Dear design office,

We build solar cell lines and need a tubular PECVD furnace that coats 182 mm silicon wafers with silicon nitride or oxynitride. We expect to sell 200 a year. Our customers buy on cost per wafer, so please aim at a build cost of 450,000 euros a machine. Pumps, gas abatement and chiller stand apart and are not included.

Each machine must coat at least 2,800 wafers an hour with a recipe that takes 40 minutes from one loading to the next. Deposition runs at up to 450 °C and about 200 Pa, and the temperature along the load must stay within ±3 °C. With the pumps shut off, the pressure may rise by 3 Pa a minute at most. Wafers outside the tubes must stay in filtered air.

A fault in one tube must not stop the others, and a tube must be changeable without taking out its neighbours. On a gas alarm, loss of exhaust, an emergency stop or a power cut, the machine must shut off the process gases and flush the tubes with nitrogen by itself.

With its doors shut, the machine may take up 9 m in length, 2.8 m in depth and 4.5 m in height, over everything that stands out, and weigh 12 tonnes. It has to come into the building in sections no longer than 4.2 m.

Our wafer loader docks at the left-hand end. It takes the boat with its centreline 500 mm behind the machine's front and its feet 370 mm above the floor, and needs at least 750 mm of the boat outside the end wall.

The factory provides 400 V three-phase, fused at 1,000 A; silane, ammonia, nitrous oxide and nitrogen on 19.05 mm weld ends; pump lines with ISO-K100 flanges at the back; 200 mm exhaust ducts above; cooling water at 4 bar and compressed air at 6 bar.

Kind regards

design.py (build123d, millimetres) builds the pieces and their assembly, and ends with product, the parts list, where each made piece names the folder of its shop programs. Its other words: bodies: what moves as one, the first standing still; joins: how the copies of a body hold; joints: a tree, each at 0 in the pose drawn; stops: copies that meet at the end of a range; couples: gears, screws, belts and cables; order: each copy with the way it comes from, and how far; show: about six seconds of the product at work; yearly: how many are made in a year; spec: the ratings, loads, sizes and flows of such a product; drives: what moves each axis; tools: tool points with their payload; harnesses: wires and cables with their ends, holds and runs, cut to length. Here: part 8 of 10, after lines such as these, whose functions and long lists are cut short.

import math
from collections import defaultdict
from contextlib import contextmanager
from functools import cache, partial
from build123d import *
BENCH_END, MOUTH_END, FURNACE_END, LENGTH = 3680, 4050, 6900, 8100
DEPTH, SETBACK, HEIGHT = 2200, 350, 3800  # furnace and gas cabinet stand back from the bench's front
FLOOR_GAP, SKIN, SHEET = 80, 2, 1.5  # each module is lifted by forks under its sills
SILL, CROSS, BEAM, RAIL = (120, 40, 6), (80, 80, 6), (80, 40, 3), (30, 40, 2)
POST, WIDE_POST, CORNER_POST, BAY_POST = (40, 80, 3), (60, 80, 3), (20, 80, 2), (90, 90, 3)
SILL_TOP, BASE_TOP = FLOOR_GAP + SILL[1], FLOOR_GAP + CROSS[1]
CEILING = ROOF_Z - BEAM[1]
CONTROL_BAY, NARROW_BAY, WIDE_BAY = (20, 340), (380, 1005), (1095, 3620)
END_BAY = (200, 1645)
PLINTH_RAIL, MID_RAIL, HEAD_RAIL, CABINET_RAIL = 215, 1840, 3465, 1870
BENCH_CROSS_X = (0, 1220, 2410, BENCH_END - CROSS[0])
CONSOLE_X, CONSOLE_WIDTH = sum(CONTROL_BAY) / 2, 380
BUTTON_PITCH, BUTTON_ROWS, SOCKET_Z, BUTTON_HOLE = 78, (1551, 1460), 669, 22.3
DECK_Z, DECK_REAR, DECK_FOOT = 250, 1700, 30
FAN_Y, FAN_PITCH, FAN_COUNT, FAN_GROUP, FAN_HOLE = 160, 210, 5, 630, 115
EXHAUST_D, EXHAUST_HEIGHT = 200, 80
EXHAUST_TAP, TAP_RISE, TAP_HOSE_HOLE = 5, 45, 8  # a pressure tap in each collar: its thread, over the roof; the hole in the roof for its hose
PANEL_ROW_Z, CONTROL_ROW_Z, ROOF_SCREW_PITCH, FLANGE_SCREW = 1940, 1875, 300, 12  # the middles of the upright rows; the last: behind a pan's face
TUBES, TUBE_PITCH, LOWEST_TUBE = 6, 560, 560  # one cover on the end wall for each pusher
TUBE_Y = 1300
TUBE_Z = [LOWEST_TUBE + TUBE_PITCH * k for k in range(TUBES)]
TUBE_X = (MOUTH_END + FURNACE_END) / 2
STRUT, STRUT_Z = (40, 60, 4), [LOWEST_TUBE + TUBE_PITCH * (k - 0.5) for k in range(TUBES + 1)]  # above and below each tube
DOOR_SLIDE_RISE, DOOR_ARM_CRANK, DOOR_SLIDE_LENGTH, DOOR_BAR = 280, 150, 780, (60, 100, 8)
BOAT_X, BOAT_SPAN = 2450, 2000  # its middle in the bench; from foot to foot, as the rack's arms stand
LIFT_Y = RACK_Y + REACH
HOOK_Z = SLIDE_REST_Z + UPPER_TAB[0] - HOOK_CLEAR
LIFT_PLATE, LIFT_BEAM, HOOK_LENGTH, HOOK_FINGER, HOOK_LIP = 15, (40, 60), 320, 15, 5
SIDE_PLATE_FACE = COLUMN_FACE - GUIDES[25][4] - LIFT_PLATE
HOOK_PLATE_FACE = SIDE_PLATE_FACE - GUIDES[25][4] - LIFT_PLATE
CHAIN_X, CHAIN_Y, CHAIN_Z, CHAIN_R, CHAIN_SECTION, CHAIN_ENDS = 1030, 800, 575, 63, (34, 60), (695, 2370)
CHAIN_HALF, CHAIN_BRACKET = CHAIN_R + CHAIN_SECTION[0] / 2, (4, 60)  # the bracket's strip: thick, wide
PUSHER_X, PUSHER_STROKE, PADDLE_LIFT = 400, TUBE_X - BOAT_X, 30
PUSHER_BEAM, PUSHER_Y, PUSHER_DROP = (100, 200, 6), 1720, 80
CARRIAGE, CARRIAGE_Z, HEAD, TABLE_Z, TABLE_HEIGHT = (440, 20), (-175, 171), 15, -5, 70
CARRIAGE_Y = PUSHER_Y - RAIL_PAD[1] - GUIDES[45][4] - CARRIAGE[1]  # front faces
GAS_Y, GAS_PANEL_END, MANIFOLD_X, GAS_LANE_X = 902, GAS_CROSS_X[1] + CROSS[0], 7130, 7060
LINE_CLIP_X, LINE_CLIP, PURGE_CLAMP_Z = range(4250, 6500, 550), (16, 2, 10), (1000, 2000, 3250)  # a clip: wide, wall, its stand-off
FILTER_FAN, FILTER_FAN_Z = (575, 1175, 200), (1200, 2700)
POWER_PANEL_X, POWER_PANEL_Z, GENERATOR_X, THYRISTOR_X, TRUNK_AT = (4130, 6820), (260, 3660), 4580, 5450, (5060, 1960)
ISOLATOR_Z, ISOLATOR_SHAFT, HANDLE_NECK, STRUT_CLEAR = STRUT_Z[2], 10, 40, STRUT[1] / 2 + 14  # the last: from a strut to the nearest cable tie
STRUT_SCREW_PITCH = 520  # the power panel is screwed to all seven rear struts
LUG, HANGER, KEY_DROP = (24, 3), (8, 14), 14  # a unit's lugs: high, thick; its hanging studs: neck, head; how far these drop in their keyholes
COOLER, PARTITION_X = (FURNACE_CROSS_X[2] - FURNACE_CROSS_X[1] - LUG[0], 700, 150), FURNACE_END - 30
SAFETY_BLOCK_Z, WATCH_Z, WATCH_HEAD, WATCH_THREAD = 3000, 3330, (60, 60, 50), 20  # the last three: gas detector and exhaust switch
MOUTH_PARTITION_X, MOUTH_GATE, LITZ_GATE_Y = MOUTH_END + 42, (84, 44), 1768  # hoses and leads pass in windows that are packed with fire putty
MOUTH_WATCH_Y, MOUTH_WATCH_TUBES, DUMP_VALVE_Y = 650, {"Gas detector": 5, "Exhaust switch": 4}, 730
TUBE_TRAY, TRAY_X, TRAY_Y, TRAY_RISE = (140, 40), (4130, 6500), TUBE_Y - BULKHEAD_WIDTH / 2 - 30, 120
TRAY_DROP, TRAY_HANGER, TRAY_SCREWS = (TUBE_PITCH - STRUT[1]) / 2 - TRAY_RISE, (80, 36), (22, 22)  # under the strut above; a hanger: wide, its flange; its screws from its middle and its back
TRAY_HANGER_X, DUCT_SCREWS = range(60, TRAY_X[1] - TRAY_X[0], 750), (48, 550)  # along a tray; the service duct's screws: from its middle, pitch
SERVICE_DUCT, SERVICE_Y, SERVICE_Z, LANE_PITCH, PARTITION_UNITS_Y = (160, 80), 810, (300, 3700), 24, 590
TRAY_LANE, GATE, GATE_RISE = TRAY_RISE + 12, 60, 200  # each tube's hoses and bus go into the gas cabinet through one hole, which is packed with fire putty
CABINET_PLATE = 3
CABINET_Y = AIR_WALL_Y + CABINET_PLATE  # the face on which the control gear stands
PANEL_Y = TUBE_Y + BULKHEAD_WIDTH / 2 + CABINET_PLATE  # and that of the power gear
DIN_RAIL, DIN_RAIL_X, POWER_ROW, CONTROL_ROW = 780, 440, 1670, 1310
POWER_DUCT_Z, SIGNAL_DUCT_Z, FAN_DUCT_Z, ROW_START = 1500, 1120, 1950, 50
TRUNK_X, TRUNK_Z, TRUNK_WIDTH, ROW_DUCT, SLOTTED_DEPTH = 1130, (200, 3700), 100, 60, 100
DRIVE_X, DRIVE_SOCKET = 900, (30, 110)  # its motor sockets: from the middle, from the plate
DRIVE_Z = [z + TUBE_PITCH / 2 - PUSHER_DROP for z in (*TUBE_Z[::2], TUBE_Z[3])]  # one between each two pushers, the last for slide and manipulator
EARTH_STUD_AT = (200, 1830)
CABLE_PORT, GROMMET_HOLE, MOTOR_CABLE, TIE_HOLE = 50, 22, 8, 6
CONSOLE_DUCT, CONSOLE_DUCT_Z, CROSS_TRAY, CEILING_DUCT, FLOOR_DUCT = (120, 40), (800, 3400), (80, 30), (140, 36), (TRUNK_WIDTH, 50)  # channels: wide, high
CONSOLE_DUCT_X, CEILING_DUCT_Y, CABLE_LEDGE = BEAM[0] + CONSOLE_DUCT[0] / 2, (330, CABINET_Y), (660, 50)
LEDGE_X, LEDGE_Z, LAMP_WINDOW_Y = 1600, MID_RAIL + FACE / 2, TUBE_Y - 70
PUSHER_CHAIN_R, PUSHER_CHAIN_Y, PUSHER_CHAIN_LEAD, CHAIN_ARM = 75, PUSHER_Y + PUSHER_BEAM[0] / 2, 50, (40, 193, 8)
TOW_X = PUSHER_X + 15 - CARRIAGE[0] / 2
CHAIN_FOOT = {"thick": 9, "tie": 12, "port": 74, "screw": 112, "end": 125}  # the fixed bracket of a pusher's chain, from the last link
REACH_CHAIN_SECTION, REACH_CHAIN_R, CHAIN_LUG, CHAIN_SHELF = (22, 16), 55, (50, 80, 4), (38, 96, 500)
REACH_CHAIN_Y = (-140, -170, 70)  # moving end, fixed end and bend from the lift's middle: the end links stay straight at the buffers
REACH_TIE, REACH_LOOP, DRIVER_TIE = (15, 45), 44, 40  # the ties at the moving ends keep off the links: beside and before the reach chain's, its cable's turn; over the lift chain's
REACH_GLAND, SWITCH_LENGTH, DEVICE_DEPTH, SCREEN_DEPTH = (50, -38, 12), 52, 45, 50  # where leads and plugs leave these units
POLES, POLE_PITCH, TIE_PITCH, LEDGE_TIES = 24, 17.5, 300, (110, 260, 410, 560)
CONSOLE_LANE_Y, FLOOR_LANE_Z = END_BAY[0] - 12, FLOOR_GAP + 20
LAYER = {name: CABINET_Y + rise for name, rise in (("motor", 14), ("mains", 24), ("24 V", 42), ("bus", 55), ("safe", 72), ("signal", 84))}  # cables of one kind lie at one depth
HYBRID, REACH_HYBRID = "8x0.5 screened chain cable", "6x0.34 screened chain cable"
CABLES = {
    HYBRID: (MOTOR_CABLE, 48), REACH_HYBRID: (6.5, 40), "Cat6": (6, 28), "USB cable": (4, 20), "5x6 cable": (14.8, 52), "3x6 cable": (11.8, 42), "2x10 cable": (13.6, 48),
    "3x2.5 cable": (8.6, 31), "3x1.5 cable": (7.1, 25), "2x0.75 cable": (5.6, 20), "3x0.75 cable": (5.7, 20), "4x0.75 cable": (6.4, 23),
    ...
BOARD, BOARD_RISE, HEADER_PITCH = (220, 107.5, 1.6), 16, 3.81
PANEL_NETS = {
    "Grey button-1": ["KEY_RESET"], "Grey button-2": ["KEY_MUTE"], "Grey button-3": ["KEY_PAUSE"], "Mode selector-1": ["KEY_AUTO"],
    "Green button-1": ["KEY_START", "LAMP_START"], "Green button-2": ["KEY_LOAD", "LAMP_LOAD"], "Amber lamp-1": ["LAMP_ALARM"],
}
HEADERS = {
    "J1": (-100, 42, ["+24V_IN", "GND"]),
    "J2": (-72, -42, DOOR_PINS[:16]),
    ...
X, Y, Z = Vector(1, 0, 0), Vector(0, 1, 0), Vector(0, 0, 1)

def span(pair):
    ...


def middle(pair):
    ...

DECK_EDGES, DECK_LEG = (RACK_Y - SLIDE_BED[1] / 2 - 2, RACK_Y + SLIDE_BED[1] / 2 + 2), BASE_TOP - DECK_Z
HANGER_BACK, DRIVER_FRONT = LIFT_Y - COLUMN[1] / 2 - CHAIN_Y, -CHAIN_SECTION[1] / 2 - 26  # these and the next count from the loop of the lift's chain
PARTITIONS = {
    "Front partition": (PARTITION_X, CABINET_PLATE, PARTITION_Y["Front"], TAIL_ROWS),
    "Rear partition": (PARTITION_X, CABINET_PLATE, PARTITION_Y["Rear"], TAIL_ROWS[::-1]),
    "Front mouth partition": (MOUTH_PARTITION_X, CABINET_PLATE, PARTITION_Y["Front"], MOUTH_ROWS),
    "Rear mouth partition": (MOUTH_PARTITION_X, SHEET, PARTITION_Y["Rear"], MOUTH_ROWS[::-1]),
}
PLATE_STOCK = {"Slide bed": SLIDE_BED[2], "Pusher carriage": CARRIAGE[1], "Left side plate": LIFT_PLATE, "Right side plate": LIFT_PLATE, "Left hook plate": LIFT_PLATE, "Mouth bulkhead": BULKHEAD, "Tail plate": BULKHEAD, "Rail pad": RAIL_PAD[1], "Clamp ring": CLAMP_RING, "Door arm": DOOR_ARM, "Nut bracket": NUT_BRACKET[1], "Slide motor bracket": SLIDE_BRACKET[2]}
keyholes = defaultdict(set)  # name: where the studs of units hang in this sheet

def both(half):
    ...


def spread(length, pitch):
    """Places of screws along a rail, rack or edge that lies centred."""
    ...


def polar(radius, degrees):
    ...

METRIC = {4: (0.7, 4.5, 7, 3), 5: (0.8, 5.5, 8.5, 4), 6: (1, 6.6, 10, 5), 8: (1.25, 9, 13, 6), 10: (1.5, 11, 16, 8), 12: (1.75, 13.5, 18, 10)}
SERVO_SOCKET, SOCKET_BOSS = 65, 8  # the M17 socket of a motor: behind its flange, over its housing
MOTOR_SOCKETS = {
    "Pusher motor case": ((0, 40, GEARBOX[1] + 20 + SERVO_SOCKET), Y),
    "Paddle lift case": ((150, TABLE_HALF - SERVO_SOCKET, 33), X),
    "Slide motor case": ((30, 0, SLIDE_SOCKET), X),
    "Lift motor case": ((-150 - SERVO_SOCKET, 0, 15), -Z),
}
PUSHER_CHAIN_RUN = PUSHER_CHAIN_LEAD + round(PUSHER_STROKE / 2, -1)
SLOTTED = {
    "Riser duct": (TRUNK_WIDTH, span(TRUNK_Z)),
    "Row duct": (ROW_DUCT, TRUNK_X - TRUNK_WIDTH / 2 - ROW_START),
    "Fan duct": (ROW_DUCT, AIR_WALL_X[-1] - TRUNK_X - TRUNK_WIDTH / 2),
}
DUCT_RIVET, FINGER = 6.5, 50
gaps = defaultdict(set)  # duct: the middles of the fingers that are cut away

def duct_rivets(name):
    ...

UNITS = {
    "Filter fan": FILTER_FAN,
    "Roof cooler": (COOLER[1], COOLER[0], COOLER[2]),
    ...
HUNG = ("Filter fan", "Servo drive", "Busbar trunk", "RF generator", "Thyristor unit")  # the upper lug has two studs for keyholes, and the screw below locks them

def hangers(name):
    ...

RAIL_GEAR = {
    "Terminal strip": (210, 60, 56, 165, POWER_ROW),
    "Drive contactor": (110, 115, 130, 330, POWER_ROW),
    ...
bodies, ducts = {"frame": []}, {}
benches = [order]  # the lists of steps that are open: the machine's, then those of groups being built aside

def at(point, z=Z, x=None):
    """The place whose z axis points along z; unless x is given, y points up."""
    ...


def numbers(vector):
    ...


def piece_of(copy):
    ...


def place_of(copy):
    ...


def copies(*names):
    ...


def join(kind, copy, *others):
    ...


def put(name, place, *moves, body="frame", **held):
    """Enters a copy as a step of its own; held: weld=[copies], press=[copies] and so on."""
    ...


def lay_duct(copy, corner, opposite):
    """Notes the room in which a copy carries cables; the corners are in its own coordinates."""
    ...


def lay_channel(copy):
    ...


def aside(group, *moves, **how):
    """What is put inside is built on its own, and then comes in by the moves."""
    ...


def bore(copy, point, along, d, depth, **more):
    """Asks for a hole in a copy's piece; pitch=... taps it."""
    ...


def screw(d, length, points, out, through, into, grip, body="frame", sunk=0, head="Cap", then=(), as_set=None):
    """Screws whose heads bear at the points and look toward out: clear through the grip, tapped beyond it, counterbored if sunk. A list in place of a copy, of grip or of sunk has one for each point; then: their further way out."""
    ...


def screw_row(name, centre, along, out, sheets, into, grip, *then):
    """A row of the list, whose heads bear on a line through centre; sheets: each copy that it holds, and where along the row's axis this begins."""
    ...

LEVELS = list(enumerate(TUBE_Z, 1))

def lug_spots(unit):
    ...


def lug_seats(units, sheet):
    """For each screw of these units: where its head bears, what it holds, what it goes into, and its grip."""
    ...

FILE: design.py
def screw_units(label, d, seats, out, *then):
    spots, units, sheets, grips = map(list, zip(*seats))
    screw(d, 10, spots, out, [units], sheets, grips, head="Button", then=then, as_set=label)


def mount(name, point, out, sheet, *then):
    """A bought unit on a sheet: to be screwed by both lugs, or hung in keyholes and locked by a screw in the lower one."""
    plane, hung = Plane(at(point, out)), name in HUNG
    unit = put(name, Location(plane), *[Z * KEY_DROP] * hung, out * 30, *then)
    for stud in hangers(name) if hung else ():
        keyholes[piece_of(sheet)].add(tuple(numbers(Plane(place_of(sheet)).to_local_coords(plane.from_local_coords(stud)))[:2]))
    return unit


def earth_stud(sheet, point):
    bore(sheet, point, -Y, 6, CABINET_PLATE, pitch=METRIC[6][0])
    put("Earth stud", at(point, Y), Y * 30)


def wiring_duct(frame, name, start, along):
    duct, (wide, length) = put(name, at(start, Y, along), Y * 30), SLOTTED[name]
    lay_duct(duct, (0, -wide / 2, 0), (length, wide / 2, SLOTTED_DEPTH))
    rivets = [Vector(start) + along * s for s in duct_rivets(name)]
    plates = [frame.member_at(spot - Y) for spot in rivets]
    for sheet, spot in zip(plates, rivets):
        bore(sheet, spot, -Y, DUCT_RIVET, CABINET_PLATE)
    join("press", duct, *sorted(set(plates)))


def bench_services(frame):
    """Filter fans behind the pushers, and the control gear on its plate."""
    plates = frame.walls
    earth_stud(plates[0], (EARTH_STUD_AT[0], CABINET_Y, EARTH_STUD_AT[1]))
    seats = []
    for wall in plates[1:]:
        seats += lug_seats([mount("Filter fan", (place_of(wall).position.X, CABINET_Y, z), Y, wall) for z in FILTER_FAN_Z], wall)
    seats += lug_seats([mount("Servo drive", (DRIVE_X, CABINET_Y, z), Y, plates[0]) for z in DRIVE_Z], plates[0])
    wiring_duct(frame, "Riser duct", (TRUNK_X, CABINET_Y, TRUNK_Z[0]), Z)
    for name, x, z in (("Row duct", ROW_START, POWER_DUCT_Z), ("Row duct", ROW_START, SIGNAL_DUCT_Z), ("Fan duct", TRUNK_X + TRUNK_WIDTH / 2, FAN_DUCT_Z)):
        wiring_duct(frame, name, (x, CABINET_Y, z), X)
    rails = {z: put("DIN rail", at((DIN_RAIL_X, CABINET_Y, z), Y), Y * 30) for z in (POWER_ROW, CONTROL_ROW)}
    seats += [((DIN_RAIL_X + end, CABINET_Y + 1, z), rail, plates[0], 1) for end in both(DIN_RAIL / 2 - 60) for z, rail in rails.items()]
    screw_units("Bench unit screws", 6, seats, Y)
    for name, (*size, x, z) in RAIL_GEAR.items():
        put(name, at((x, CABINET_Y, z), Y), Y * 30, snap=[rails[z]])
    put("Interlock board", place_of("Board carrier-1") * Pos(0, 0, BOARD_RISE), Y * 30, snap=["Board carrier-1"])


def tube_trays(frame):
    """Each hangs under a strut, and its tube's gas line under it."""
    seats = []
    for z in TUBE_Z:
        tray = put("Tube tray", at((TRAY_X[0], TRAY_Y, z + TRAY_RISE), X), -Y * 100, -X * span(TRAY_X))
        lay_channel(tray)
        first = place_of(tray).position + (0, TUBE_TRAY[0] / 2 - TRAY_SCREWS[1], TRAY_DROP - SHEET)
        seats += [(first + X * (x + side), tray, frame.member_at(first + Z * 5), SHEET) for x in TRAY_HANGER_X for side in both(TRAY_SCREWS[0])]
    screw_units("Tray screws", 5, seats, -Z, -Y * 150)
    spots = [(x, GAS_Y, z + TRAY_RISE + SHEET) for x in LINE_CLIP_X for z in TUBE_Z]
    screw(5, 10, spots, Z, [copies("Tube tray") * len(LINE_CLIP_X)], "Gas line clips-1", SHEET, head="Button", then=[Z * TUBE_TRAY[1], -Y * 150], as_set="Gas line clip screws")


def partition(frame, name, way):
    """It slides in between a post and an upright, and its flanges are screwed to both."""
    x, thick, ends, rows = PARTITIONS[name]
    sheet = put(name, Pos(x, TUBE_Y, 0), way * 300)
    for row, y, out in zip(rows, ends, (Y, -Y)):
        seat = Vector(row, y, PANEL_ROW_Z)
        screw_row("Panel screws", seat + out * thick, Z, out, {sheet: BASE_TOP}, frame.member_at(seat - out), thick, out * 60, X * math.copysign(300, row - x))
    return sheet


def mouth_partitions(frame):
    """They close the mouth box on both sides of the bulkhead; the front one carries its gas detector, its exhaust switch and the doors' dump valve."""
    front = partition(frame, "Front mouth partition", -X)
    partition(frame, "Rear mouth partition", -X)
    face, way_out = MOUTH_PARTITION_X + CABINET_PLATE, (X * 170, -Y * 500)
    valve = mount("Dump valve", (face, DUMP_VALVE_Y, TUBE_Z[0] + DOOR_SLIDE_RISE), X, front, *way_out)
    screw(5, 10, lug_spots(valve), X, [valve], front, LUG[1], head="Button", then=way_out)
    for name, n in MOUTH_WATCH_TUBES.items():
        watch(name, Vector(face, MOUTH_WATCH_Y, TUBE_Z[n] + GATE_RISE), X, front, *way_out)


def watch(name, spot, out, sheet, *then):
    bore(sheet, spot, -out, WATCH_THREAD, CABINET_PLATE, pitch=1)
    put(name, at(spot, out), out * 130, *then)


def furnace_services(frame):
    """Behind the heaters the busbars, with a generator and thyristors for each tube; in front trays, water and air; on the roof the cooler."""
    with aside("power panel", Y * 30, X * (FURNACE_END - POWER_PANEL_X[0])):
        panel = put("Power panel", at((middle(POWER_PANEL_X), PANEL_Y, middle(POWER_PANEL_Z)), Y))
        put("Earth boss", at((TRUNK_AT[0] + 220, PANEL_Y, TRUNK_AT[1]), Y), Y * 30, weld=[panel])
    spots = [Vector(middle(POWER_PANEL_X) + x, PANEL_Y, z) for x in spread(span(POWER_PANEL_X), STRUT_SCREW_PITCH) for z in STRUT_Z]
    screw(6, 10, spots, Y, [panel], [frame.member_at(spot - Y * 5) for spot in spots], CABINET_PLATE, head="Button", as_set="Strut screws")  # their seats are bare, and earth the frame
    front = partition(frame, "Front partition", X)
    partition(frame, "Rear partition", X)
    duct = put("Service duct", at((PARTITION_X, SERVICE_Y, SERVICE_Z[0]), Z, Y), -X * (PARTITION_X - MOUTH_END))
    lay_channel(duct)
    seats = [((PARTITION_X - SHEET, SERVICE_Y + y, middle(SERVICE_Z) + z), duct, front, SHEET) for y in both(DUCT_SCREWS[0]) for z in spread(span(SERVICE_Z), DUCT_SCREWS[1])]
    units = [mount(name, (PARTITION_X, PARTITION_UNITS_Y, z), -X, front) for name, z in (("Water manifold", 800), ("Valve island", 1500), ("Zone controller", 2080), ("Safety block", SAFETY_BLOCK_Z))]
    screw_units("Service screws", 5, seats + lug_seats(units, front), -X)
    trunk = mount("Busbar trunk", (TRUNK_AT[0], PANEL_Y, TRUNK_AT[1]), Y, panel)
    isolator = mount("Main isolator", (TRUNK_AT[0], PANEL_Y + UNITS["Busbar trunk"][2], ISOLATOR_Z), Y, trunk)
    for k, z in LEVELS:
        mount("RF generator", (GENERATOR_X, PANEL_Y, z), Y, panel)
        mount("Thyristor unit", (THYRISTOR_X, PANEL_Y, z), Y, panel, X * 400)
    seats = lug_seats(copies("Busbar trunk", "RF generator", "Thyristor unit"), panel) + lug_seats([isolator], trunk)
    screw_units("Power panel screws", 6, seats, Y, -X * 130, Y * (DEPTH - PANEL_Y))
    tube_trays(frame)
    for name, y in zip(("Gas detector", "Exhaust switch"), both(45)):
        watch(name, Vector(PARTITION_X, PARTITION_UNITS_Y + y, WATCH_Z), -X, front)
    mouth_partitions(frame)
    cooler = put("Roof cooler", at((TUBE_X, TUBE_Y, HEIGHT), Z, Y), Z * 30)
    spots = lug_spots(cooler)
    screw(8, 20, spots, Z, [cooler, frame.roof], [frame.member_at((spot.X, spot.Y, CEILING + 1)) for spot in spots], LUG[1] + SKIN)


def exhaust(frame, x):
    bore(frame.roof, (x, TUBE_Y, HEIGHT), -Z, EXHAUST_D - 2 * SKIN, SKIN)
    collar = put("Exhaust collar", Pos(x, TUBE_Y, HEIGHT), Z * 30, weld=[frame.roof])
    bore(collar, (x, TUBE_Y - EXHAUST_D / 2, HEIGHT + TAP_RISE), Y, EXHAUST_TAP, 2 * SKIN, pitch=METRIC[EXHAUST_TAP][0])


def bench_roof(frame):
    """It is screwed to both top rails and all four beams once the manipulator is in and the cables are laid."""
    with aside("bench roof", Z * 30):
        frame.roof = put("Bench roof", Pos(BENCH_END / 2, DEPTH / 2, HEIGHT))
        exhaust(frame, BOAT_X + FAN_GROUP)
    spots = [Vector(BENCH_END / 2 + x, y, HEIGHT) for x in spread(BENCH_END, ROOF_SCREW_PITCH) for y in (BEAM[0] / 2, DEPTH - BEAM[0] / 2)]
    spots += [Vector(x + BEAM[0] / 2, DEPTH / 2 + y, HEIGHT) for x in BENCH_CROSS_X for y in spread(DEPTH - 2 * ROOF_SCREW_PITCH, ROOF_SCREW_PITCH)]
    screw(5, 10, spots, Z, [frame.roof], [frame.member_at(spot - Z * 5) for spot in spots], SKIN, head="Button", as_set="Roof screws")


# ---------------------------------------------------------------- harnesses, all
# Supplies
#   400 V 3N, 870 A   factory floor > main isolator > busbar trunk, both 1000 A, on three sets of 300 mm2; a phase: 6 x 100 + 2 x 26 + 6 x 32 + 23 + 2 A
#   400 V 3N, 23 A    busbar trunk > bench's terminals and fuses > contactors and breakers ("Bench feed")
#   24 V, 32 A        power supply in the bench > breakers; 15 A of it go to the valve island ("Island supply")
#   air 6 bar         factory floor > valve island; water 4 bar: factory floor > manifold > both flanges of each tube, and the roof cooler
# Loads: what drives or reads them, and their harness
#   18 heater zones, 230 V 100 A       thyristor units            "Tube n zones"
#   6 inner heaters, 230 V 26 A        their fourth channel       "Tube n inner heater"
#   12 electrodes, 40 kHz, to 67 A     RF generators, 400 V 32 A  "Tube n short electrode", "Tube n long electrode", of litz wire
#   12 pusher and paddle servos        drives 1 to 3              "Pusher n", with the paddle's brake
#   slide, lift and reach servos       drive 4                    "Slide", "Manipulator", with the lift's brake
#   12 door cylinders                  their own bus nodes        "Door n bus", "Door n air", "Door n press"
#   their dump valve                   safety block               "Dump valve", "Door air feed"
#   6 gas and 6 vacuum valves          valve island               "Tube n gas valve", "Tube n vacuum valve"
#   3 inlet valves                     valve island               "silane inlet valve" and so on
#   alarm purge valve, normally open   valve island               "Alarm purge valve"
#   flow controllers, throttles, gauges  valve island's bus       "Tube n gas bus", "Tube n throttle bus", "Tube n gauge bus", "Tube n vent bus"
#   pressure sensors, flow switches    valve island               "silane pressure" and so on, "Flow switches"
#   18 wall and 6 inner thermocouples  zone controller            "Tube n thermocouple", "Tube n inner thermocouple"
#   6 three-point profile probes       zone controller            "Tube n profile thermocouple"
#   filter fans, deck fans, lamp       breakers                   "Filter fan n", "Fan tray n", "Ceiling lamp"
#   roof cooler, 230 V 2 A             busbar trunk               "Cooler fans"
#   buttons, tower, slide sensor       interlock board            "Buttons", "Signal tower", "Slide sensor 1"
#   stop button, 8 glazed doors        interlock board            "Stop button", "Wide door switches", "Narrow and end door switches"
#   8 cabinet doors, gas, exhaust      safety block               "Cabinet door n", "Gas detector", "Exhaust switch", "Mouth gas detector", "Mouth exhaust switch", "Mouth exhaust tap"
#   2 rear furnace doors, far stop     enable loop                "Rear door n", "Rear stop 2"
#   3 rear bench doors, middle stop    safety controller          "Bench rear door n", "Rear stop 1"
# The safety controller drops the drives ("Contactor coils", "Drive n torque off"), plasma and heat ("Furnace bus"), the valves ("Gas interlock") and the doors' air ("Dump valve");
# if a zone still overheats, or the door of the control gear is opened, it trips the main isolator ("Main trip").
harnesses, lanes = [], defaultdict(int)

STAND_OFF = {"M17": 52, "M12": 40, "M8": 30, "RJ45": 22, "USB-A": 24, "pluggable": 10, "ferrule": 5, "ring": 11}  # from the socket's mouth to the free cable
ANGLED_PLUG, HEADER_RISE = (40, 12), 18
BUNDLE_LEAD, BUNDLE_LEAST = 30, 120  # in a duct: from a bend to the first tie, and the shortest stretch that is tied
MAINS = {"L1": "brown", "L2": "black", "L3": "grey", "N": "blue", "PE": "green-yellow", "+24V": "red", "GND": "black"}
CORE_COLOURS = ("white", "brown", "green", "yellow", "grey", "pink", "blue", "violet")


def plain(words):
    return {key: numbers(value) if isinstance(value, Vector) else value for key, value in words.items() if value is not None}


class Harness:
    """Ends, holds and runs, and the cables that follow them. It is laid after the last step so far; a run is cut to the length of its way, with the corners rounded to bend."""

    def __init__(self, name, bend, after=None):
        self.bend, self.spots = bend, {}
        self.ends, self.holds, self.runs, self.cables, self.wires = {}, {}, [], [], []
        harnesses.append({"name": name, "after": after or benches[-1][-1]["put"][0], "ends": self.ends, "holds": self.holds, "runs": self.runs, "cables": self.cables, "wires": self.wires})

    def end(self, copy, by, point, out, **more):
        name = f"X{len(self.ends) + 1}"
        self.ends[name] = plain({"on": copy, "by": by, "at": Vector(point), "out": out, **more})
        self.spots[name] = Vector(point) + (out * ANGLED_PLUG[0] + more["exit"] * ANGLED_PLUG[1] if "exit" in more else out * STAND_OFF.get(by.split()[0], 0))
        return name

    def header(self, ref):
        self.ends[ref] = {"board": "Interlock board-1", "ref": ref, "keyed": "coding pins", "fitted_in_place": True}
        self.spots[ref] = Plane(place_of("Interlock board-1")).from_local_coords((*HEADERS[ref][:2], BOARD[2] + HEADER_RISE))
        return ref

    def hold(self, point, along, **how):
        name = f"H{len(self.holds) + 1}"
        self.holds[name], self.spots[name] = plain({**how, "at": Vector(point), "along": along}), Vector(point)
        return name

    def tie(self, copy, foot, along, out, d):
        """A bundle of this size lies on the face at foot; the tie goes through a hole on each side of it."""
        for side in both(max(TIE_HOLE, round(d / 2 + 2))):
            bore(copy, Vector(foot) + along.cross(out) * side, -out, TIE_HOLE, PLATE_STOCK.get(piece_of(copy), CHAIN_ARM[2]))
        return self.hold(Vector(foot) + out * d / 2, along, tie=copy)

    def run(self, *way, slack=0, **more):
        """Through ends, holds and points in turn. A stretch that lies mostly in one duct is dressed into it."""
        last, line = way[0], [self.spots[way[0]]]
        for stop in way[1:]:
            line.append(self.spots[stop] if isinstance(stop, str) else Vector(stop))
            if isinstance(stop, str):
                curve, length = eased(line, self.bend)
                duct = duct_of(curve, length)
                leads = line[1:-1] if duct or "dressed" in more else [p for p in curve if min((p - line[0]).length, (p - line[-1]).length) > self.bend]
                via = [last, math.ceil(length + slack), *[[round(v, 1) for v in point] for point in leads], stop]
                self.runs.append({"via": via, **({"in": duct, "dressed": True} if duct else {}), **more})
                open_ducts(curve, self.bend)
                last, line = stop, line[-1:]

    def bundled(self, way, heading, wrap, **more):
        """A run that is bound into the bundle along the first duct in which it has this heading."""
        corners = [self.spots[stop] if isinstance(stop, str) else Vector(stop) for stop in way]
        for k, (a, b) in enumerate(zip(corners, corners[1:]), 1):
            line, inset = b - a, self.bend + BUNDLE_LEAD
            if line.cross(heading).length < 0.01 and line.length > 2 * inset + BUNDLE_LEAST and duct_of([a, b], line.length):
                along = line.normalized()
                first, last = self.hold(a + along * inset, along), self.hold(b - along * inset, along)
                self.run(*way[:k], first, **more)
                self.run(first, last, cover=wrap)
                return self.run(last, *way[k:], **more)
        self.run(*way, **more)

    def climb(self, *way, **more):
        """Tied in its first upright duct, so that its weight doesn't drag it into the bends."""
        self.bundled(way, Z, "ties", **more)

    def overhead(self, *way, **more):
        """Taped down in the ceiling duct, so that the roof doesn't pinch it."""
        self.bundled(way, Y, "tape", **more)

    def trayed(self, *way, **more):
        """Bound into the bundle in the tray behind its last tie, so that a stiff cable lies straight there."""
        last = way.index(list(self.holds)[-1])
        self.run(*way[: last + 1], **more)
        self.bundled(way[last:], X, "ties", **more)

    def chain(self, fixed, moving, bend, r, mouths):
        """Along the middle of a chain, between two ties that point to its bend; r: from there to the fixed run; mouths."""
        along, bend = Vector(self.holds[fixed]["along"]), Vector(bend)
        arc = [bend + r * c + along * r.length * s for c, s in (polar(1, degrees) for degrees in range(0, 181, 30))]
        way = [self.spots[fixed], arc[0] - along * mouths[0], *arc, arc[-1] - along * mouths[1], self.spots[moving]]
        self.runs.append({"via": [fixed, math.ceil(sum((b - a).length for a, b in zip(way, way[1:]))) + 2, *map(numbers, way[1:-1]), moving], "chain": True})

    def cable(self, kind, a, b, nets=(), amps=0.1, first=1):
        """Its cores go to the pins of a from first on, and to those of b from 1."""
        cores = [[net, str(first + k), str(k + 1), MAINS.get(net.split()[-1], CORE_COLOURS[k % 8]), 0 if net == "PE" else amps[k] if isinstance(amps, list) else amps] for k, net in enumerate(nets)]
        self.cables.append({"kind": kind, "d": CABLES[kind][0], "from": a, "to": b, **({"cores": cores} if cores else {})})


def eased(line, bend):
    """A line of corners with each corner rounded: its points and its length."""
    curve, length = line[:1], sum((b - a).length for a, b in zip(line, line[1:]))
    for before, p, after in zip(line, line[1:], line[2:]):
        back, on = (before - p).normalized(), (after - p).normalized()
        turn = math.pi - math.radians(back.get_angle(on))
        if turn > 0.02:
            reach = min(bend * math.tan(turn / 2), (p - curve[-1]).length - 1, 0.7 * (after - p).length)
            r = reach / math.tan(turn / 2)
            curve += [p + back * reach, p + (back + on).normalized() * (r / math.cos(turn / 2) - r), p + on * reach]
            length -= 2 * reach - r * turn
    return curve + line[-1:], length


def duct_of(curve, length):
    inside = defaultdict(float)
    for a, b in zip(map(tuple, curve), map(tuple, curve[1:])):
        for k in range(20):
            spot = [u + (v - u) * (k + 0.5) / 20 for u, v in zip(a, b)]
            for duct, (low, high) in ducts.items():
                inside[duct] += math.dist(a, b) / 20 * all(u <= p <= v for u, p, v in zip(low, spot, high))
    return next((duct for duct, part in inside.items() if part > 0.58 * length), None)


def open_ducts(curve, bend):
    """Cuts the fingers away where a way goes through the side of a slotted duct."""
    for copy in copies(*SLOTTED):
        (wide, length), plane = SLOTTED[piece_of(copy)], Plane(place_of(copy))
        origin, axes = tuple(plane.origin), [tuple(axis) for axis in (plane.x_dir, plane.y_dir, plane.z_dir)]
        local = [[sum((p - o) * c for p, o, c in zip(point, origin, axis)) for axis in axes] for point in map(tuple, curve)]
        for a, b in zip(local, local[1:]):
            for wall in [y for y in both(wide / 2) if (a[1] - y) * (b[1] - y) < 0 or a[1] == y != b[1]]:
                x, y, z = (u + (v - u) * (wall - a[1]) / (b[1] - a[1]) for u, v in zip(a, b))
                if 0 < x < length and 0 < z < SLOTTED_DEPTH:
                    gaps[piece_of(copy)] |= {(FINGER * round((x + side) / FINGER), wall) for side in both(0.4 * bend)}


def terminal(gear, x, layer, by="ferrule", duct_z=POWER_DUCT_Z):
    """The terminals of a device on the rails that face a duct; x counts from its middle."""
    wide, high, deep, centre, row = RAIL_GEAR[gear]
    out = Z if duct_z > row else -Z
    return {"copy": f"{gear}-1", "by": by, "point": Vector(centre + x, LAYER[layer], row) + out * high / 2, "out": out, "row": Y if gear == "Breaker bank" else X}


def breaker(pole, layer):
    return terminal("Breaker bank", (pole - (POLES + 1) / 2) * POLE_PITCH, layer)


def drive_port(k, up, layer, by):
    """A socket in the side of a drive that faces the riser."""
    return {"copy": f"Servo drive-{k}", "by": by, "point": (DRIVE_X + UNITS["Servo drive"][0] / 2, LAYER[layer], DRIVE_Z[k - 1] + up), "out": X, "row": Z, "keyed": "label"}


def lane(layer):
    """Where the next cable of a layer lies: its x in the riser, and how far from the middle of a row duct."""
    lanes[layer] += 1
    return TRUNK_X + (lanes[layer] % 9 - 4) * 9, (lanes[layer] % 5 - 2) * 9


def to_riser(harness, end, layer, x, up):
    """The corners from an end in the cabinet to its lane in the riser."""
    spot, y = harness.spots[end], LAYER[layer]
    if spot.X > DRIVE_X:
        return [Vector(x, y, spot.Z)]
    z = (POWER_DUCT_Z if spot.Z > CONTROL_ROW else SIGNAL_DUCT_Z) + up
    return [Vector(spot.X, y, spot.Z)] * (end in HEADERS) + [Vector(spot.X, y, z), Vector(x, y, z)]


def from_cabinet(name, kind, layer, source, bend=None, after=None):
    """Starts a harness at a terminal or header. Gives it, its first end, and the corners to the riser."""
    harness = Harness(name, bend or CABLES[kind][1], after)
    start = harness.header(source) if isinstance(source, str) else harness.end(**source)
    harness.lane = lane(layer)
    return harness, start, to_riser(harness, start, layer, *harness.lane)


def cabinet_cable(name, kind, layer, source, target, nets=(), amps=0.1):
    harness, start, way = from_cabinet(name, kind, layer, source)
    finish = harness.end(**target)
    back = to_riser(harness, finish, layer, *harness.lane)[::-1]
    climb = back[0] - way[-1]
    if climb.length == 0:
        harness.run(start, *way[:-1], *back[1:], finish)
    elif climb.length < 300:
        harness.run(start, *way, *back, finish)
    else:  # it lies loose in the row's duct, and is tied into the bundle in the riser
        foot = harness.hold(way[-1] + climb.normalized() * 70, climb.normalized())
        harness.run(start, *way, foot)
        harness.run(foot, *back, finish, cover="ties")
    harness.cable(kind, start, finish, nets, amps)


def field_cable(name, kind, layer, source, onward, target, nets=(), amps=0.1, lay=Harness.run):
    """onward(x, y): the corners from the cable's lane in the riser to its target."""
    harness, start, way = from_cabinet(name, kind, layer, source)
    finish = harness.end(**target)
    lay(harness, start, *way, *onward(way[-1].X, way[-1].Y), finish)
    harness.cable(kind, start, finish, nets, amps)


def phases(name):
    return [f"{name} L1", f"{name} L2", f"{name} L3", "N", "PE"]


def cabinet_wiring():
    """The fuses feed one comb of breakers directly, and that of the drives through the contactors; the third comb is on 24 V."""
    strip, pair, safety = "Terminal strip", "Drive contactor", "Safety relay"
    cabinet_cable("Contactor feed", "5x6 cable", "mains", terminal(strip, 10, "mains"), terminal(pair, -27, "mains"), phases("Fused"), 18)
    cabinet_cable("Drive comb", "5x6 cable", "mains", terminal(pair, 27, "mains"), breaker(14, "mains"), phases("Switched"), 18)
    cabinet_cable("Mains comb", "3x6 cable", "mains", terminal(strip, 80, "mains"), breaker(19, "mains"), ["Fused L3", "N", "PE"], 8)
    cabinet_cable("Supply feed", "3x1.5 cable", "mains", breaker(20, "mains"), terminal("Power supply", -20, "bus"), ["Supply L3", "N", "PE"], 5)
    cabinet_cable("24 V comb", "2x10 cable", "24 V", terminal("Power supply", 30, "24 V"), breaker(1, "24 V"), ["Comb +24V", "GND"], 32)
    cabinet_cable("Controller supply", "2x0.75 cable", "24 V", breaker(2, "24 V"), terminal("Controller", -105, "24 V"), ["Controller +24V", "GND"], 1.7)
    cabinet_cable("Safety supply", "2x0.75 cable", "24 V", breaker(5, "24 V"), terminal(safety, 35, "24 V"), ["Safety +24V", "GND"], 1)
    cabinet_cable("Board supply", "2x0.75 cable", "safe", "J1", breaker(3, "24 V"), ["+24V_IN", "GND"], 0.5)
    cabinet_cable("Contactor coils", "4x0.75 cable", "safe", terminal(safety, -36, "safe"), terminal(pair, 0, "safe"), ["Coil 1", "Coil 2", "GND", "Mirror contacts"], 0.3)
    cabinet_cable("Safety inputs", "6x0.25 cable", "safe", "J6", terminal(safety, 35, "safe"), HEADERS["J6"][2])
    cabinet_cable("Panel I/O", "16x0.25 cable", "signal", "J7", terminal("Controller", 60, "bus"), HEADERS["J7"][2])
    upstream = terminal("Controller", -60, "bus", "RJ45", SIGNAL_DUCT_Z)
    for k, phase, amps in ((1, 1, 11), (2, 2, 11), (4, 1, 7), (3, 3, 11)):
        name = f"Drive {k}"
        cabinet_cable(f"{name} mains", "3x2.5 cable", "mains", breaker(14 + k, "mains"), drive_port(k, 80, "mains", "ferrule"), [f"{name} L{phase}", "N", "PE"], amps)
        cabinet_cable(f"{name} logic", "2x0.75 cable", "24 V", breaker(5 + k, "24 V"), drive_port(k, 40, "24 V", "pluggable 5.08 2"), [f"{name} +24V", "GND"], 1.5)
        torque_off = terminal(safety, 20 * k - 50, "safe", duct_z=SIGNAL_DUCT_Z)
        cabinet_cable(f"{name} torque off", "3x0.25 cable", "safe", torque_off, drive_port(k, 0, "safe", "pluggable 3.81 3"), ["STO 1", "STO 2", "GND"])
        cabinet_cable(f"{name} bus", "Cat6", "bus", upstream, drive_port(k, -80, "bus", "RJ45"))
        upstream = drive_port(k, -40, "bus", "RJ45")

    for k, fan in enumerate(copies("Filter fan"), 1):
        centre = place_of(fan).position
        out = Z if centre.Z < FAN_DUCT_Z else -Z
        inlet = Vector(centre.X, LAYER["mains"], centre.Z) + out * FILTER_FAN[1] / 2
        z = FAN_DUCT_Z - out.Z * (4 * k)
        field_cable(f"Filter fan {k}", "3x0.75 cable", "mains", breaker(20 + k, "mains"), lambda x, y: [(x, y, z), (inlet.X, y, z)], {"copy": fan, "by": "ferrule", "point": inlet, "out": out, "row": X}, [f"Fan {k} L3", "N", "PE"], 0.7, Harness.climb)

    earth, stud = Harness("Bench earth", 20), place_of("Earth stud-1").position + Y * 8
    ends = earth.end(f"{strip}-1", "ferrule", (stud.X, stud.Y + 3, POWER_ROW + RAIL_GEAR[strip][1] / 2), Z), earth.end("Earth stud-1", "ring M6", stud, -Z, row=Y)
    earth.run(*ends, slack=3)
    earth.wires.append(["PE", *[f"{end}.1" for end in ends], "10 mm2 green-yellow"])


def under_roof(x, y, n):
    """Up the riser, along the ceiling duct and down the wire duct to the middle rail; n: the lane in the wire duct."""
    top, across, deep = CEILING + 8 + 3 * n, NARROW_BAY[1] + 45 - 12 * (n // 3), END_BAY[0] - CROSS_TRAY[0] + 10 + 11 * (n % 3)
    return [Vector(p) for p in ((x, y, top), (x, CEILING_DUCT_Y[0] - 30, top), (across, deep + 60, top), (across, deep, top), (across, deep, MID_RAIL + 10 + 12 * (n // 3)))]


def to_console(x, y, n, lane_x, z):
    """On through the cross tray, and up or down the console duct to this height."""
    *way, corner = under_roof(x, y, n)
    return [*way, corner, (lane_x, corner.Y, corner.Z), (lane_x, CONSOLE_LANE_Y, corner.Z + math.copysign(140, z - corner.Z)), (lane_x, CONSOLE_LANE_Y, z)]


def behind(device):
    """The terminals of a 22 mm device."""
    return place_of(device).position + Y * DEVICE_DEPTH


def console_wiring():
    face = Plane(place_of("Screen-1"))

    def screen_port(x, by, **more):
        return {"copy": "Screen-1", "by": by, "point": face.from_local_coords((x, -60, -SCREEN_DEPTH)), "out": -face.z_dir, "row": X, **more}

    def lane_behind(port):
        return port["point"] + port["out"] * ((CONSOLE_LANE_Y - port["point"].Y) / port["out"].Y)

    supply, network = screen_port(-88, "pluggable 5.08 2"), screen_port(-70, "RJ45")
    for n, (name, kind, layer, source, port, nets) in enumerate((
        ("Screen supply", "2x0.75 cable", "24 V", breaker(4, "24 V"), supply, ["Screen +24V", "GND"]),
        ("Screen network", "Cat6", "bus", terminal("Controller", -100, "bus", "RJ45", SIGNAL_DUCT_Z) | {"keyed": "blue boot"}, network, ()),
    )):
        field_cable(name, kind, layer, source, lambda x, y: to_console(x, y, n, port["point"].X, lane_behind(port).Z), port, nets, 1.7, Harness.overhead)
    for k, socket in enumerate(copies("Service socket")):
        lead, port, spot = Harness(f"Service socket {k + 1}", CABLES["USB cable"][1]), screen_port(-50 + 19 * k, "USB-A"), behind(socket)
        ends, corner = (lead.end(**port), lead.end(socket, "lead", spot, Y)), lane_behind(port)
        lead.run(ends[0], corner, (corner.X, corner.Y, spot.Z), spot + Y * 45, ends[1])
        lead.cable("USB cable", *ends)
    lead, flap = Harness("Keyboard", CABLES["USB cable"][1]), Plane(place_of("Keyboard-1"))
    ends = lead.end(**screen_port(110, "USB-A")), lead.end("Keyboard-1", "lead", flap.from_local_coords((136, 40, -10)), -flap.z_dir)
    lead.run(ends[0], *[(lead.spots[end].X, 80, lead.spots[end].Z) for end in ends], ends[1])
    lead.cable("USB cable", *ends)

    stop, lane_x = behind("Stop collar-3"), BEAM[0] + 22
    target = {"copy": "Stop collar-3", "by": "ferrule", "point": stop, "out": Y, "row": Z}
    field_cable("Stop button", "4x0.25 cable", "signal", "J5", lambda x, y: [*to_console(x, y, 2, lane_x, stop.Z), (lane_x, stop.Y + 90, stop.Z), stop + Y * 50], target, HEADERS["J5"][2], lay=Harness.overhead)
    foot = place_of("Tower base-1").position
    for copy in ("End front strip-1", "Corner post-1"):
        bore(copy, foot, X, 10, SKIN + CORNER_POST[0])
    target = {"copy": "Tower base-1", "by": "lead", "point": foot, "out": X}
    field_cable("Signal tower", "5x0.25 cable", "signal", "J8", lambda x, y: [*to_console(x, y, 3, CONSOLE_DUCT_X, foot.Z), (CONSOLE_DUCT_X, foot.Y, foot.Z)], target, HEADERS["J8"][2], 0.25, partial(Harness.overhead, dressed=True))

    panel, start, way = from_cabinet("Buttons", "16x0.25 cable", "signal", "J4", after="Socket panel-1")
    fork = panel.hold((CONSOLE_X, CONSOLE_LANE_Y - 50, middle(BUTTON_ROWS)), -Y)
    panel.overhead(start, *way, *to_console(way[-1].X, way[-1].Y, 4, CONSOLE_X, middle(BUTTON_ROWS)), fork, cover="grey sleeve")
    for device, nets in PANEL_NETS.items():
        end = panel.end(device, "ferrule", behind(device), Y, row=Z)
        panel.run(fork, panel.spots[fork] - Y * 20, behind(device) + Y * 35, end, dressed=True)
        for pin, net in enumerate(("+24V", *nets), 1):
            panel.wires.append([net, f"J4.{len(panel.wires) + 1}", f"{end}.{pin}", f"0.25 mm2 {'red' if pin == 1 else 'blue'}", 0.1])

    lamp = Vector(TRUNK_X, TUBE_Y - 22, CEILING - 20)
    target = {"copy": "Ceiling lamp-1", "by": "lead", "point": lamp, "out": -Y}
    top = CEILING + 26
    field_cable("Ceiling lamp", "2x0.75 cable", "24 V", breaker(10, "24 V"), lambda x, y: [(x, y, top), (lamp.X, LAMP_WINDOW_Y, top), (lamp.X, LAMP_WINDOW_Y, lamp.Z)], target, ["Lamp +24V", "GND"], 0.8)


def door_wiring():
    """Four switches on each of two headers; the board chains them."""
    kind, switches = "4x0.25 cable", copies("Door switch")
    d, bend = CABLES[kind]

    def tail(switch):
        plane = Plane(place_of(switch))
        return plane.origin + plane.z_dir * SWITCH_LENGTH, plane.z_dir

    def connect(harness, start, switch, *way, **how):
        spot, out = tail(switch)
        end = harness.end(switch, "lead", spot, out)
        harness.bend = bend
        harness.run(*way, spot + out * 24, end, **how)
        harness.cable(kind, start, end, HEADERS[start][2][4 * len(harness.cables) :][:4], first=4 * len(harness.cables) + 1)

    ledge = RAIL[0] + CABLE_LEDGE[1] / 2
    wide, start, way = from_cabinet("Wide door switches", kind, "signal", "J2", 2 * bend)
    *down, corner = under_roof(way[-1].X, way[-1].Y, 6)
    ties = [wide.tie("Cable ledge-1", (LEDGE_X + x, ledge, LEDGE_Z), X, Z, 2.4 * d) for x in LEDGE_TIES]
    wide.overhead(start, *way, *down, corner, (LEDGE_X - 150, corner.Y, corner.Z), wide.spots[ties[0]] - X * 90, ties[0], cover="ties")
    wide.run(*ties, cover="ties")
    for switch in switches[2:6]:
        connect(wide, start, switch, ties[-1], wide.spots[ties[-1]] + X * 30, (LEDGE_X + CABLE_LEDGE[0], ledge + 47, LEDGE_Z + 8))

    narrow, start, way = from_cabinet("Narrow and end door switches", kind, "signal", "J3", 2 * bend)
    *down, corner = under_roof(way[-1].X, way[-1].Y, 5)
    fork, over = narrow.hold((middle(NARROW_BAY), corner.Y, corner.Z), -X), MID_RAIL + CROSS_TRAY[1] + 15
    narrow.overhead(start, *way, *down, corner, fork, cover="ties")
    for switch in switches[:2]:
        spot = tail(switch)[0]
        connect(narrow, start, switch, fork, narrow.spots[fork] - X * 50, (spot.X + 120, corner.Y, over), (spot.X + 50, spot.Y + 24, over))
    ties = [narrow.tie("Cable ledge-2", (ledge, END_BAY[0] + 5 + y, LEDGE_Z), Y, Z, 2 * d) for y in LEDGE_TIES]
    turn = narrow.spots[ties[0]] - Y * 50
    narrow.run(fork, (CONTROL_BAY[1], corner.Y, corner.Z), (CONSOLE_X + 70, corner.Y, over), (CONSOLE_X + 70, turn.Y, over), turn, ties[0])
    narrow.run(*ties)
    for switch in switches[6:]:
        connect(narrow, start, switch, ties[-1], narrow.spots[ties[-1]] + Y * 25, (ledge + 47, END_BAY[0] + CABLE_LEDGE[0] - 20, LEDGE_Z + 8))


def tied_along(harness, copy, start, end, out, d):
    """Ties at even steps along a straight line on a face."""
    start, line = Vector(start), Vector(end) - Vector(start)
    count = math.ceil(line.length / TIE_PITCH)
    return [harness.tie(copy, start + line.normalized() * round(line.length * k / count), line.normalized(), out, d) for k in range(count + 1)]


def under_deck(corner, tie, out):
    """Down the riser, along the floor duct, and up past the foot of a deck's leg to the first tie on it."""
    rise = Vector(corner.X, tie.Y, tie.Z) + out * (DECK_FOOT + 15)
    return [(corner.X, corner.Y, FLOOR_LANE_Z), (corner.X, rise.Y, FLOOR_LANE_Z), rise, tie - X * math.copysign(50, tie.X - corner.X)]


def deck_wiring():
    """The fan trays and the slide's sensor; their leads are tied to the leg of the front deck."""
    leg = DECK_EDGES[0] - SKIN
    sensor = place_of("Slide sensor-1").position + (0, -12, 15)
    leads = [("Slide sensor-1", "3x0.25 cable", "signal", "J9", sensor, -Y, HEADERS["J9"][2], 0.1)]
    for k, tray in enumerate(copies("Fan tray"), 1):
        leads.append((tray, "2x0.75 cable", "24 V", breaker(10 + k, "24 V"), place_of(tray).position + (0, 64, -48 + 12 * k), Y, [f"Tray {k} +24V", "GND"], 2.5))
    for n, (unit, kind, layer, source, spot, out, nets, amps) in enumerate(leads):
        harness, start, way = from_cabinet(unit.replace("-", " "), kind, layer, source)
        side = math.copysign(1, spot.X - TRUNK_X)
        first, last = Vector(TRUNK_X + side * (240 + 30 * n), leg, spot.Z), Vector(spot.X - side * 100, leg, spot.Z)
        ties = tied_along(harness, "Front deck-1", first, last, -Y, CABLES[kind][0]) if side > 0 else [harness.tie("Front deck-1", last, -X, -Y, CABLES[kind][0])]
        end, y = harness.end(unit, "lead", spot, out), harness.spots[ties[0]].Y
        harness.run(start, *way, *under_deck(way[-1], Vector(first.X, y, first.Z), -Y), ties[0])
        harness.run(*ties, (spot.X, y - 8, spot.Z), end)
        harness.cable(kind, start, end, nets, amps)


def drive_socket(harness, k, side, out):
    spot = Vector(DRIVE_X + side * DRIVE_SOCKET[0], CABINET_Y + DRIVE_SOCKET[1], DRIVE_Z[k - 1]) + out * UNITS["Servo drive"][1] / 2
    return harness.end(f"Servo drive-{k}", "M17 8", spot, out, keyed="coded insert")


def motor_plug(harness, motor, **more):
    plane, (foot, out) = Plane(place_of(motor)), MOTOR_SOCKETS[piece_of(motor)]
    return harness.end(motor, "M17 8", plane.from_local_coords(Vector(foot) + out * SOCKET_BOSS), plane.from_local_coords(out) - plane.origin, keyed="coded insert", **more)


def motor_cable(harness, axis, a, b, amps, brake=False, kind=HYBRID):
    """One hybrid cable: windings, the encoder's screened pair, and the brake."""
    nets = [f"{axis} {core}" if core != "PE" else core for core in ("U", "V", "W", "PE", "data+", "data-", "brake+", "brake-")]
    harness.cable(kind, a, b, nets[: 8 if brake else 6], [amps] * 4 + [0.1, 0.1, 0.4, 0.4])


def pusher_wiring(k, z):
    """From the drive through the beam, up into the chain, and over the carriage to its two motors."""
    harness, axis_z = Harness(f"Pusher {k}", CABLES[HYBRID][1]), z - PUSHER_DROP
    sleeve = harness.hold((DRIVE_X, CABINET_Y + 3, axis_z), -Y, by="Cable sleeve-1")
    sockets = [drive_socket(harness, (k + 1) // 2, side, -Z if k % 2 else Z) for side in both(1)]
    for socket in sockets:
        harness.run(socket, (harness.spots[socket].X, harness.spots[socket].Y, axis_z), sleeve)
    bend = place_of(f"Pusher chain-{k}").position
    foot = bend + (PUSHER_CHAIN_RUN, 0, -PUSHER_CHAIN_R)
    fixed, turn = harness.hold(foot + X * CHAIN_FOOT["tie"], -X, tie=f"Pusher chain-{k}"), foot + X * (CHAIN_FOOT["port"] + 14)
    harness.run(sleeve, (DRIVE_X, bend.Y, axis_z), (turn.X, bend.Y, axis_z), turn, fixed)
    moving = harness.tie(f"Chain arm-{k}", (TOW_X + CHAIN_ARM[0] / 2, bend.Y, z + CARRIAGE_Z[1] + CHAIN_ARM[2]), -X, Z, 2 * MOTOR_CABLE)
    harness.chain(fixed, moving, bend, -Z * PUSHER_CHAIN_R, (PUSHER_CHAIN_RUN, PUSHER_CHAIN_LEAD))
    edge = Vector(PUSHER_X - 30, CARRIAGE_Y + CARRIAGE[1] / 2, z + CARRIAGE_Z[1])
    bore(f"Pusher carriage-{k}", edge - (0, CARRIAGE[1] / 2, 10), Y, TIE_HOLE, CARRIAGE[1])
    fork, rise = harness.hold(edge + Z * MOTOR_CABLE, X, tie=f"Pusher carriage-{k}"), harness.spots[moving] + X * 75
    harness.run(moving, rise, (rise.X, edge.Y, rise.Z), fork)
    plugs = motor_plug(harness, f"Pusher motor case-{k}", exit=X), motor_plug(harness, f"Paddle lift case-{k}", exit=Z)
    onward, (first, second) = harness.spots[fork] + X * 60, map(harness.spots.get, plugs)
    harness.run(fork, onward, (onward.X, first.Y, first.Z), plugs[0])
    harness.run(fork, (second.X, second.Y, onward.Z), plugs[1])
    motor_cable(harness, f"Pusher {k}", sockets[0], plugs[0], 3.8)
    motor_cable(harness, f"Paddle {k}", sockets[1], plugs[1], 2.4, brake=True)


def slide_wiring():
    harness, y = Harness("Slide", CABLES[HYBRID][1]), LAYER["motor"]
    socket, plug = drive_socket(harness, len(DRIVE_Z), -1, -Z), motor_plug(harness, "Slide motor case-1")
    drop, motor, leg = harness.spots[socket] - Z * 60, harness.spots[plug], DECK_EDGES[1] + SKIN
    ties = tied_along(harness, "Rear deck-1", (TRUNK_X + 290, leg, motor.Z), (motor.X - 280, leg, motor.Z), Y, MOTOR_CABLE)
    corner = Vector(TRUNK_X + 40, y, drop.Z)
    harness.run(socket, drop, (DRIVE_X + 110, y, drop.Z), corner, *under_deck(corner, harness.spots[ties[0]], Y), ties[0])
    harness.run(*ties, (motor.X - 110, leg + 55, motor.Z), (motor.X, leg + 55, motor.Z), plug)
    motor_cable(harness, "Slide", socket, plug, 2.4)


def manipulator_wiring():
    """Under the roof, down the hanger and through the lift's chain; the reach motor's cable goes on through a second chain."""
    harness, y, bundle = Harness("Manipulator", CABLES[HYBRID][1]), LAYER["motor"], 2 * MOTOR_CABLE
    sockets = [drive_socket(harness, len(DRIVE_Z), side, Z) for side in both(1)]
    z = harness.spots[sockets[0]].Z + 80
    join_up = harness.hold((TRUNK_X, y, z + 100), Z)
    for socket in sockets:
        spot = harness.spots[socket]
        harness.run(socket, (spot.X, spot.Y, z), (DRIVE_X + 130, y, z), (TRUNK_X, y, z), join_up)
    face, top = Vector(CHAIN_X + CHAIN_HALF, CHAIN_Y, 0), CEILING + 22
    ties = tied_along(harness, "Chain hanger-1", face + Z * (CEILING - 130), face + Z * (CHAIN_ENDS[1] + 30), -X, bundle)
    down = harness.spots[ties[0]].X
    harness.overhead(join_up, (TRUNK_X, y, top), (TRUNK_X, CHAIN_Y + 150, top), (down + 4, CHAIN_Y, top), ties[0])
    harness.run(*ties)
    moving = harness.tie("Chain driver-1", (CHAIN_X - CHAIN_HALF, CHAIN_Y, CHAIN_ENDS[0] + DRIVER_TIE), -Z, X, bundle)
    harness.chain(ties[-1], moving, (CHAIN_X, CHAIN_Y, CHAIN_Z), X * CHAIN_R, [z - CHAIN_Z for z in CHAIN_ENDS[::-1]])
    strip, fork = (harness.tie("Chain driver-1", (CHAIN_X + x, CHAIN_Y + DRIVER_FRONT, CHAIN_ENDS[0] - CHAIN_BRACKET[1] / 2), X, -Y, bundle) for x in (65, 150))
    crest, onward = harness.spots[moving] + Z * 55, harness.spots[fork]
    fall = harness.spots[strip] - X * 52
    harness.run(moving, crest, (fall.X, fall.Y, crest.Z), fall, strip, fork)
    lift = motor_plug(harness, "Lift motor case-1")
    harness.run(fork, onward + X * 40, harness.spots[lift] - X * 40, lift)

    bend, outer = place_of("Reach chain-1").position, BOAT_X - SIDE_PLATE_FACE - LIFT_PLATE
    half, (moving_y, fixed_y) = REACH_CHAIN_R + REACH_CHAIN_SECTION[0] / 2, (LIFT_Y + y for y in REACH_CHAIN_Y[:2])
    side = harness.tie("Left side plate-1", (outer, fixed_y - 105, HOOK_Z + 60), -Z, -X, MOTOR_CABLE)
    fixed = harness.tie("Chain shelf-1", (bend.X, fixed_y - 32, bend.Z - half), Y, Z, MOTOR_CABLE)
    down = harness.spots[side]
    harness.run(fork, onward + X * 50, (down.X, down.Y, onward.Z), side, down - Z * 95, (bend.X, down.Y, harness.spots[fixed].Z), fixed)
    moving = harness.tie("Chain lug-1", (bend.X + REACH_TIE[0], moving_y - REACH_TIE[1], bend.Z + half), Y, -Z, MOTOR_CABLE)
    harness.chain(fixed, moving, bend, -Z * REACH_CHAIN_R, (bend.Y - fixed_y, bend.Y - moving_y))
    reach = harness.end("Reach motor case-1", "lead", Plane(place_of("Reach motor case-1")).from_local_coords(REACH_GLAND), -Y)
    cheek = harness.tie("Left hook plate-1", (BOAT_X - HOOK_PLATE_FACE, moving_y - 20, harness.spots[reach].Z - 12), Y, X, MOTOR_CABLE)
    turn = harness.spots[moving] - Y * REACH_LOOP
    harness.run(moving, turn, (harness.spots[cheek].X, turn.Y, harness.spots[cheek].Z), cheek, reach)
    motor_cable(harness, "Lift", sockets[0], lift, 5, brake=True)
    motor_cable(harness, "Reach", sockets[1], reach, 1.4, kind=REACH_HYBRID)


def port(copy, by, point, out, **more):
    return {"copy": copy, "by": by, "point": Vector(point), "out": out, **({"keyed": "label"} if by[0] in "MRp" else {}), **more}


def unit_port(copy, by, out, x=0, y=0, z=0):
    """A socket or terminal in the face of a bought unit that looks toward out; x, y and z count from the middle of that face."""
    plane, size = Plane(place_of(copy)), UNITS[piece_of(copy)]
    reach = sum(abs(out.dot(axis)) * s / 2 for axis, s in zip((plane.x_dir, plane.y_dir, plane.z_dir), size))
    return port(copy, by, plane.origin + plane.z_dir * size[2] / 2 + out * reach + (x, y, z), out, row=Z if abs(out.Z) < 0.5 else plane.x_dir)


def to_floor(x, y):
    """Where a supply of the factory comes up under the machine."""
    return port(None, "open", (x, y, FLOOR_GAP), Z)


def link(name, kind, a, way, b, nets=(), amps=0.1, count=1, after=None, lay=Harness.run, **how):
    """A cable or hose from port to port. The way holds corners, and rows of ties: (copy, start, end, out)."""
    harness = Harness(name, CABLES[kind][1], after)
    ends, stops = (harness.end(**a), harness.end(**b)), []
    for item in way:
        stops += tied_along(harness, *item, CABLES[kind][0]) if isinstance(item, tuple) and isinstance(item[0], str) else [item]
    lay(harness, ends[0], *stops, ends[1], **how)
    for k in range(count):
        harness.cable(kind, *ends, nets, amps)


def laid(*words, **more):
    """A cable that the fitter dresses by hand into the furnace's duct, trays and holes."""
    link(*words, lay=Harness.climb, dressed=True, **more)


def ahead(end, bend):
    """The first corner in front of a port."""
    return end["point"] + end["out"] * (STAND_OFF.get(end["by"].split()[0], 0) + bend)


def straps(name, a, b, nets, size, amps, **how):
    """Single cores side by side, straight from terminal to terminal."""
    harness = Harness(name, 40)
    ends = harness.end(**a), harness.end(**b)
    harness.run(*ends, dressed=True, **how)
    harness.wires += [[net, *[f"{end}.{pin}" for end in ends], f"{size} mm2 {MAINS[net.split()[-1]]} flex", {"PE": 0, "N": amps // 3}.get(net, amps)] for pin, net in enumerate(nets, 1)]


def grommets(sheet, lowest, out):
    for z in TUBE_Z:
        bore(sheet, lowest + Z * (z - LOWEST_TUBE), -out, GROMMET_HOLE, CABINET_PLATE)
    put("Panel grommets", at(lowest, out), out * 30, Y * math.copysign(SETBACK, lowest.Y - TUBE_Y), snap=[sheet])
